Our 3U rack server cools its PCIe cards with a wall of fans, but much of the air slips over and between the cards.
We need an air shroud that sits between the fan wall and the cards and keeps the air on them.

1. **Volume and cost.** 5,000 a year, spares included. This is a cheap part of the server.
2. **Space.** 437 mm between the chassis sides, 122 mm from board to lid, and 255 mm from the fan wall to the front of the cards. Beside the cards, 5 mm is free along each chassis side.
3. **Cards.** They stand 115 mm above the board in two equal banks. Between the banks lies a strip 120 mm wide, on the centre line, that needs no air. Each bank must get an equal share, over the cards' full height.
4. **Heat.** The cards give off 1,200 W, and the air may warm by 15 °C. Small leaks round the edges are acceptable.
5. **Board.** Parts up to 17 mm tall stand along both edges of the middle strip, from 215 mm behind the fan wall. The rest of the board under the shroud is flat and clear. Nothing conductive may touch it.
6. **Service.** With the lid off, one person lifts the shroud out by hand, without tools and with less than 10 N.
7. **Chassis.** It is finished: no new holes or brackets. The shroud must not drift into the cards.
8. **Mass.** Under 150 g, to spare the board.
9. **Environment.** Air up to 55 °C in use, and -40 to 70 °C in shipping and storage. The main material must meet UL 94 V-0.
10. **Marking.** A part number label, readable when the shroud is out of the server.
11. **Maker.** A die-cutting and converting shop. It cannot crease plastics or fold them cold, and it has money only for simple tooling.

---

**What the air and the bay ask for**

Carrying off 1,200 W at a rise of 15 °C takes 1,200 / (1.2 × 1,005 × 15) = 0.066 m³/s. Through an opening of about 434 × 120 mm that is only 1.3 m/s. That speed by itself hardly loads the film, and the hard part is to hold a wide, light roof above 115 mm with a lid at 122 mm.

The board can close the bottom of the duct. That leaves a roof, two sides and something in the middle that parts the air round the 120 mm strip.

**Film, not a moulding or metal**

The surfaces add up to about 228,000 mm². Moulded 1 mm thick in polycarbonate they would weigh 274 g, and a mould this large is no simple tool. Aluminium of 0.4 mm would weigh 246 g and could short the board. Both miss the 150 g limit.

Film of 0.43 mm comes to 118 g. I choose black flame-retardant polycarbonate, grade V-0. Polypropylene takes tape badly, and plain polyester is seldom V-0.

The roof sets the thickness. At the outlets it spans 160 mm from wall to divider. Taken as a simply supported strip with a modulus of 2,300 MPa, it sags 5wL⁴/(384EI) = 2.8 mm, and 4.6 mm is free above the cards' height. Sag goes with the inverse square of thickness, so 0.25 mm film would sag 8.4 mm and hang into the cards' air.

**A hood and a divider**

One blank for everything would be neat, with the middle faces cut from the roof and folded down. But the roof reaches at most 58 mm from the centre line to each face, and the faces must be 118 mm tall. The film isn't there, and the cut would leave a hole. So there are two blanks:

- The hood is roof, walls and a short lip.
- The divider is two wedge faces and two straight tails.

The divider also props the roof. Without it the same sum over 435 mm gives more than 100 mm, which means that the roof would lie on whatever is below it.

**Parting the stream**

A flat plate across the strip would meet the air square on. A wedge turns it gradually. With 90 degrees included, the faces would be short and the nose would sit over 100 mm behind the inlet, with all the roof ahead of it unpropped. I take 50 degrees and faces of 137 mm, which puts the nose 41 mm behind the inlet edge.

The tails stand 116 mm apart over their outsides, within the 120 mm strip. They run 81 mm straight back, to 245 mm, and turn the air parallel to the cards. Each outlet is 159 mm wide. Together they keep 73% of the inlet's area, so the air leaves at about 1.7 m/s.

Each tail's foot is 36 mm long and ends 200 mm behind the inlet. From there the lower edge steps up 20 mm, over the 17 mm board parts.

**Standing without a fastener**

The chassis offers no holes, so the shroud stands on its lower edges and the lid keeps it down. The roof is 435 mm wide, 1 mm clear of each chassis side. Upright walls would leave that gap down to the feet, so the walls splay by 3 degrees. The free feet are 448 mm apart, and the chassis presses each one in by about 5 mm.

This barely loads the hand. Taken as a cantilever from a rigid fold, a wall pushes with 3EIδ/L³ = 0.04 N. Lifting out is nearly all weight, 1.2 N.

Pressed in, the walls stand just over 120 mm tall, which leaves 1.8 mm under the lid. The air presses on the roof only outside the divider, so 1.16 N / 0.088 m² = 13 Pa would lift a shroud held by its weight alone. The air would then push the wedge with 13 × 0.116 × 0.118 = 0.18 N, while only the walls' 2 × 0.04 N still pressed on the chassis, and the shroud could drift into the cards.

So two bought strips of soft polyurethane foam, 30 × 10 × 3 mm, lie on the roof above the wedge faces, where the lid squeezes them to 2 mm. At about 3 kPa they press with 2 × 300 × 0.003 = 1.8 N. It now takes (1.8 + 1.16) / 0.088 = 34 Pa to lift the divider, and the wedge then feels 34 × 0.116 × 0.118 = 0.47 N. To hold that, the foam needs a friction coefficient of 0.47 / 1.8 = 0.26 on the lid, and soft foam on sheet metal usually gives about 0.5. Above 34 Pa the foam presses harder on the lid, and the need falls.

Each wedge face carries 0.9 N of the foam's force. Taken as a flat strip with hinged ends, it buckles at π²EI/L² = 1.5 N, and the folds at its sides stiffen it.

The walls run to 274 mm, in the free 5 mm beside the cards. A notch 7 mm deep parts each wall's extension from the roof, so that the fold ends at a free edge.

**Joining the two blanks**

The divider has flanges 15 mm wide along its top. They turn outward, so they part at the nose and the knees and need no mitre. Bought double-sided acrylic tape, 12 × 0.14 mm, bonds them under the roof: two strips of 129 mm and two of 70 mm, 4,776 mm² in all. Rivets would need holes in thin film and put heads into the 1.8 mm under the lid.

If the air ever pressed on the wedge with 50 Pa, the force would be 50 × 0.116 × 0.118 = 0.7 N, or 0.14 kPa in the tape.

Between the tails the roof's far edge folds down as a lip, 25 mm deep and 114 mm wide. It leaves 0.5 mm to each tail, so it centres the divider and sets the tails' spread. Its lower corners have a 5 mm radius to lead the tails in.

**Cutting and folding at 5,000 a year**

Each blank is cut on its own steel-rule die, a cheap tool that suits this volume. The shop can't fold plastic cold, so the die also perforates each fold line, 6 mm cuts at a pitch of 12 mm, and a heated blade sets the fold at 0.5 mm inside radius. This asks for one thickness, straight folds, relief where folds meet and rounded inside corners that don't start a tear.

The hood takes three folds. The divider takes four, because its flanges lie on one line in the flat and fold together. Those seven hot folds are most of the labour.

**Order of assembly**

1. Cut both blanks. Fold the hood's lip and walls, and the divider's flanges.
2. Lay the tape while the flanges still lie in one line, then fold the tails and the nose.
3. Stick the bought polyester label, 45 × 11 mm, inside the left wall near the inlet, clear of the fold.
4. Lay the hood on its roof in a jig that sets the nose. Peel the liners and slide the tails down astride the lip. Set the tail flanges flush with the roof's edge and press all four.
5. Stand the shroud upright and stick the two foam strips on the roof, through a card template laid to its edges.

**Check against the brief**

1. Volume: met, with two dies and no mould. Cost: not costed; the shop must quote for it before release, hot folds included.
2. Space: met. 435 mm at the roof in 437, about 120 mm tall in 122, with foam on top that the lid squeezes, and the tails end at 245 mm of 255. Only the wall extensions pass the card fronts, in the free 5 mm.
3. Equal shares: the passages are mirror images; the real split is to be tested. Full card height: to be tested. By calculation, new film at room temperature clears it by 1.8 mm at the outlets. Nearer the inlet the roof spans more and sags more: over the 217 mm from wall to nose the same sum gives 9.6 mm, which hangs 5 mm below the cards' height. Creep in warm air adds to both. If the tests show that the cards' tops lack air, the roof must be stiffened there, by a folded inlet edge or more props.
4. Heat: to be tested with the server's fans. Nothing seals. Air leaks over the roof, under the feet when the shroud lifts, through the tail steps into the middle strip, and through the open 15 mm between the roof and the cards. The brief allows small leaks, but these aren't shown to be small: the tail steps alone open 2 × 45 × 20 = 1,800 mm², 5% of the outlets. The lost air must be measured, and if the cards lack it, the roof and tails must run closer to them, and the tails' feet closer to the board parts.
5. Board: met. The tails pass 3 mm over the 17 mm parts, and only insulating film touches the board.
6. Service: force met, about 1.2 N of the 10 N allowed, and no tool. There is no handle; the hand pinches the roof's far edge, and that grip is to be tested.
7. Chassis: no holes or brackets, met. Drift: to be tested. Only friction holds the shroud lengthwise, and this is its weakest point. By calculation the foam strips hold it with a friction coefficient of 0.26 on the lid. Before release, tests must show that they do hold, also after hot storage, and neither buckle the divider nor strain the board under it, which carries 3 N with the lid on. If the lid slides shut, they must also show that it doesn't drag the shroud along.
8. Mass: met, 118 g.
9. Flame class: met only if the film bought is listed as V-0 at 0.43 mm, which its UL listing must show before release. The tape, label and foam, under 1 g together, carry no rating here. Temperature: the tape is rated from -40 to 93 °C; the folds' hold after hot storage is to be tested.
10. Marking: met once the part number is printed on the label.
11. Maker: met. All folds are hot, and the tooling is two steel-rule dies, a heated blade, a jig and a card template.

design.py (build123d, millimetres) builds the pieces and their assembly, and ends with product, the parts list, where each made piece names the folder of its shop programs. Its other words: bodies: what moves as one, the first standing still; joins: how the copies of a body hold; order: each copy with the way it comes from, and how far; part_of: the larger machine; yearly: how many are made in a year; spec: the ratings, loads, sizes and flows of such a product; tools: tool points with their payload.

FILE: design.py
"""Folded film air shroud for the PCIe area of a 3U rack server. Air enters at y = 0 and runs toward +y."""

from math import cos, floor, isclose, radians, sin, tan

from build123d import *


# The server's bay, which locates the shroud
BAY_WIDTH = 437  # between the chassis sides
BAY_HEIGHT = 122  # from the board to the lid; the cards reach 115 in their slots
SIDE_GAP = 1  # at each fold of the roof
LID_GAP = 2  # all that the fans can lift the shroud

# Film: matt black flame-retardant polycarbonate
FILM = 0.43  # 17 mil gauge
FOLD_R = 0.5  # inside every fold, which is set hot on its perforation in place of a cold crease
OUTER_R = FOLD_R + FILM
PERFORATION = 6  # knife cuts along every fold; they have no width and are left undrawn
PERFORATION_PITCH = 12
CORNER_R = 1  # cut corners, so that the film doesn't tear

# Hood: the roof and both side walls
WIDTH = BAY_WIDTH - 2 * SIDE_GAP
HEIGHT = BAY_HEIGHT - LID_GAP
SPLAY = 3  # the walls stand open by this angle, so that their feet spring against the chassis sides
WALL_ANGLE = 90 - SPLAY
FOOT_X = WIDTH / 2 + HEIGHT * tan(radians(SPLAY))
ROOF_DEPTH = 240
EAR_DROP = 7  # the notch where a wall parts from the roof
EAR_LAND = 9
EAR_SLANT = 25  # at 45 degrees
WALL_DEPTH = ROOF_DEPTH + EAR_LAND + EAR_SLANT

# Double-sided tape, cut from the roll
TAPE = 0.14
TAPE_WIDTH = 12
TAPE_MARGIN = 1  # at least, from each end of a flange

# Divider: two wedge faces and two tails, to their outside corners
NOSE_Y = 40
WEDGE_ANGLE = 50
HALF_ANGLE = WEDGE_ANGLE / 2
WEDGE = 137
KNEE_X = WEDGE * sin(radians(HALF_ANGLE))
KNEE_Y = NOSE_Y + WEDGE * cos(radians(HALF_ANGLE))
TAIL_END = ROOF_DEPTH + 5  # the tails run on past the roof's lip
TAIL = TAIL_END - KNEE_Y
TAIL_FOOT = 36
STEP_HEIGHT = 20
FLANGE = 15  # turned outward under the roof, so that the flanges part at the nose
NOTCH = 3  # from the nose or a knee to a flange
RELIEF = 0.7  # the notches reach so far below the flanges' folds
RELIEF_R = 0.5
WEDGE_FLANGE = WEDGE - 2 * NOTCH
TAIL_FLANGE = ROOF_DEPTH - KNEE_Y - NOTCH  # ends flush with the roof, which sets the divider lengthwise
FLANGE_Z = HEIGHT - FILM - TAPE
PANEL_HEIGHT = FLANGE_Z - OUTER_R - RELIEF

# Lip: the roof's far edge, folded down between the tails; it centres them and sets their spread
LIP_Y = ROOF_DEPTH + 2  # its fold clears the roof's edge
LIP_DROP = 25
LIP_PLAY = 0.5  # to each tail
LIP_R = 5  # leads the tails in
LIP_X = KNEE_X - FILM - LIP_PLAY

# The right-hand panels: x runs along the outside, y inward
ON_WEDGE = Pos(0, NOSE_Y) * Rot(Z=90 - HALF_ANGLE)
ON_TAIL = Pos(KNEE_X, KNEE_Y) * Rot(Z=90)

# Label, inside the left wall
LABEL_LENGTH = 45
LABEL_HEIGHT = 11
LABEL_THICK = 0.1
LABEL_INSET = 1.5  # from the near edge
LABEL_DROP = 2.5  # from the top, clear of the fold
ON_LEFT_WALL = Pos(-WIDTH / 2, 0, HEIGHT) * Rot(Y=SPLAY)

# Foam strips on the roof, above the middle of each wedge face; drawn free, before the lid squeezes them
FOAM = 3
FOAM_WIDTH = 10
FOAM_LENGTH = 30


def wall_outline():
    """A side wall's corners (y, z), from its near foot round to the roof's far edge."""
    ear_z = HEIGHT - EAR_DROP
    return [(0, 0), (WALL_DEPTH, 0), (WALL_DEPTH, ear_z - EAR_SLANT), (ROOF_DEPTH + EAR_LAND, ear_z), (ROOF_DEPTH, ear_z)]


def tape_length(flange_length):
    return floor(flange_length - 2 * TAPE_MARGIN)


def cut_corners(part):
    """The edges that run straight through the film."""
    return part.edges().filter_by(lambda edge: isclose(edge.length, FILM, abs_tol=0.001))


def make_hood():
    with BuildPart() as hood:
        # Roof and walls, one fold on each side
        with BuildSketch(Plane.XZ) as section:
            with BuildLine():
                Polyline((-FOOT_X, 0), (-WIDTH / 2, HEIGHT), (WIDTH / 2, HEIGHT), (FOOT_X, 0))
                offset(amount=FILM, side=Side.RIGHT)
            make_face()
            inner, outer = section.vertices().group_by(Axis.Y)[-2:]
            fillet(inner, FOLD_R)
            fillet(outer, OUTER_R)
        extrude(amount=-WALL_DEPTH)
        # Each wall runs on past the roof as a notched, slanted ear
        with BuildSketch(Plane.YZ) as side:
            Polygon(*wall_outline(), (ROOF_DEPTH, HEIGHT), (0, HEIGHT), align=None)
            fillet(side.vertices().sort_by(Axis.Y)[:-2], CORNER_R)
        extrude(amount=WIDTH, both=True, mode=Mode.INTERSECT)
        # The lip, rounded at its roots and its lower corners
        with BuildSketch(Plane.YZ):
            with BuildLine():
                FilletPolyline((ROOF_DEPTH, HEIGHT), (LIP_Y, HEIGHT), (LIP_Y, HEIGHT - LIP_DROP), radius=OUTER_R)
                offset(amount=FILM, side=Side.RIGHT)
            make_face()
        extrude(amount=LIP_X, both=True)
        fillet(cut_corners(hood).filter_by_position(Axis.X, -KNEE_X, KNEE_X).group_by(Axis.Y)[0], CORNER_R)
        fillet(cut_corners(hood).filter_by_position(Axis.X, -KNEE_X, KNEE_X).group_by(Axis.Z)[0], LIP_R)
    return hood.part


def flange(length):
    # A top flange with its perforated fold
    with BuildPart() as tab:
        with BuildSketch(Plane.YZ.offset(NOTCH)):
            with BuildLine():
                FilletPolyline((FILM, PANEL_HEIGHT), (FILM, FLANGE_Z), (-FLANGE, FLANGE_Z), radius=OUTER_R)
                offset(amount=FILM, side=Side.LEFT)
            make_face()
        extrude(amount=length)
        fillet(cut_corners(tab).group_by(Axis.Y)[0], CORNER_R)
    return tab.part


def make_divider():
    flanges = [ON_WEDGE * flange(WEDGE_FLANGE), ON_TAIL * flange(TAIL_FLANGE)]
    with BuildPart() as divider:
        # Tail, wedge face, nose, wedge face, tail
        with BuildSketch():
            with BuildLine():
                FilletPolyline((-KNEE_X, TAIL_END), (-KNEE_X, KNEE_Y), (0, NOSE_Y), (KNEE_X, KNEE_Y), (KNEE_X, TAIL_END), radius=OUTER_R)
                offset(amount=FILM, side=Side.LEFT)
            make_face()
        extrude(amount=PANEL_HEIGHT)
        # A step in the foot of each tail
        with BuildSketch(Plane.YZ):
            with Locations((KNEE_Y + TAIL_FOOT, 0)):
                Rectangle(TAIL, STEP_HEIGHT, align=Align.MIN)
        extrude(amount=WIDTH, both=True, mode=Mode.SUBTRACT)
        fillet(cut_corners(divider).filter_by_position(Axis.Y, KNEE_Y + NOTCH, TAIL_END + FILM), CORNER_R)
        # Flanges, rounded at their roots
        add(flanges)
        mirror(flanges, about=Plane.YZ)
        fillet([edge for edge in cut_corners(divider) if edge.is_interior], RELIEF_R)
    return divider.part


def tape(flange_length):
    # The tape in the middle of a flange
    with BuildPart() as strip:
        with BuildSketch():
            with Locations((NOTCH + flange_length / 2, -(FOLD_R + FLANGE) / 2)):
                Rectangle(tape_length(flange_length), TAPE_WIDTH)
        extrude(amount=TAPE)
    return strip.part


def make_wedge_tape():
    return tape(WEDGE_FLANGE)


def make_tail_tape():
    return tape(TAIL_FLANGE)


def make_label():
    with BuildPart() as label:
        with BuildSketch(Plane.YZ):
            RectangleRounded(LABEL_LENGTH, LABEL_HEIGHT, CORNER_R, align=(Align.MIN, Align.MAX))
        extrude(amount=LABEL_THICK)
    return label.part


def make_foam_strip():
    with BuildPart() as strip:
        with BuildSketch():
            Rectangle(FOAM_LENGTH, FOAM_WIDTH)
        extrude(amount=FOAM)
    return strip.part


if __name__ == "__main__":
    wedge_tape, tail_tape, foam_strip = make_wedge_tape(), make_tail_tape(), make_foam_strip()
    sides = [Pos(Z=FLANGE_Z), Pos(Z=FLANGE_Z + TAPE) * Rot(Y=180)]  # right and left; a square-cut strip has no hand
    roof_sides = [Pos(Z=HEIGHT), Pos(Z=HEIGHT + FOAM) * Rot(Y=180)]
    assembly = Compound(children=[
        Location() * make_hood(),  # Hood-1
        Location() * make_divider(),  # Divider-1
        *[side * ON_WEDGE * wedge_tape for side in sides],  # Wedge tape
        *[side * ON_TAIL * tail_tape for side in sides],  # Tail tape
        ON_LEFT_WALL * Pos(FILM, LABEL_INSET, -LABEL_DROP) * make_label(),  # Label-1
        *[side * ON_WEDGE * Pos(X=WEDGE / 2) * foam_strip for side in roof_sides],  # Foam strip
    ])

TAPES = ["Wedge tape-1", "Wedge tape-2", "Tail tape-1", "Tail tape-2"]
FOAMS = ["Foam strip-1", "Foam strip-2"]
ROLL_TAPE = f"double-sided acrylic tape on polyester {TAPE_WIDTH} x {TAPE}, 3M 9495MP, -40 to 93 C"

product = {
    "name": "PCIe air shroud",
    "yearly": 5000,
    "part_of": "rack server",
    "pieces": {
        "Hood": {"folder": "hood", "material": "PC V0", "finish": "#47423f plastic"},
        "Divider": {"folder": "divider", "material": "PC V0", "finish": "#47423f plastic"},
        "Wedge tape": {"bought": f"{ROLL_TAPE}, {tape_length(WEDGE_FLANGE)} long", "material": "PET", "finish": "clear", "grams": 0.24},
        "Tail tape": {"bought": f"{ROLL_TAPE}, {tape_length(TAIL_FLANGE)} long", "material": "PET", "finish": "clear", "grams": 0.13},
        "Label": {"bought": f"self-adhesive polyester label {LABEL_LENGTH} x {LABEL_HEIGHT}", "material": "PET", "finish": "white plastic", "grams": 0.07},
        "Foam strip": {"bought": f"self-adhesive soft polyurethane foam {FOAM_LENGTH} x {FOAM_WIDTH} x {FOAM}, 3.5 kPa at 40% squeeze", "material": "PU foam", "finish": "#2b2b2b plastic", "grams": 0.05},
    },
    "bodies": {"shroud": ["Hood-1", "Divider-1", *TAPES, "Label-1", *FOAMS]},
    "joins": [*[[strip, film, "glue"] for strip in TAPES for film in ("Divider-1", "Hood-1")], ["Label-1", "Hood-1", "glue"], *[[strip, "Hood-1", "glue"] for strip in FOAMS]],
    # The tape goes on while the folded flanges still lie in one line. The hood lies on its roof in a jig that sets the nose,
    # and the tails slide down astride the lip before the tape touches; the ways are given with the shroud upright
    "order": [
        {"put": ["Hood-1"]},
        {"put": ["Label-1"], "from": [1, 0, 0], "travel": 30},
        {"group": "taped divider", "steps": [{"put": ["Divider-1"]}, {"put": TAPES, "from": [0, 0, 1], "travel": 20}]},
        {"put": ["@taped divider"], "from": [0, 0, -1], "travel": HEIGHT + 5},
        {"put": FOAMS, "from": [0, 0, 1], "travel": 20},  # last, once the roof is off the jig
    ],
    # It stands on the board, its walls sprung against the chassis sides and the foam on its roof squeezed by the lid: no latch and no standard face
    "spec": {
        "size": [round(2 * FOOT_X), WALL_DEPTH, HEIGHT + FOAM],  # free, out of the server
        "grams": 118,
        "celsius": [-40, 70],  # shipping and storage; in use the air is 55 at most
        "swap": {"pull": [0, 0, 1], "grip": "Hood-1", "tools": False},  # with the power and the lid off
        "air": {"in": [0, -1, 0], "watts": 1200, "rise": 15},  # the heat of the cards; the fans are the server's
    },
}
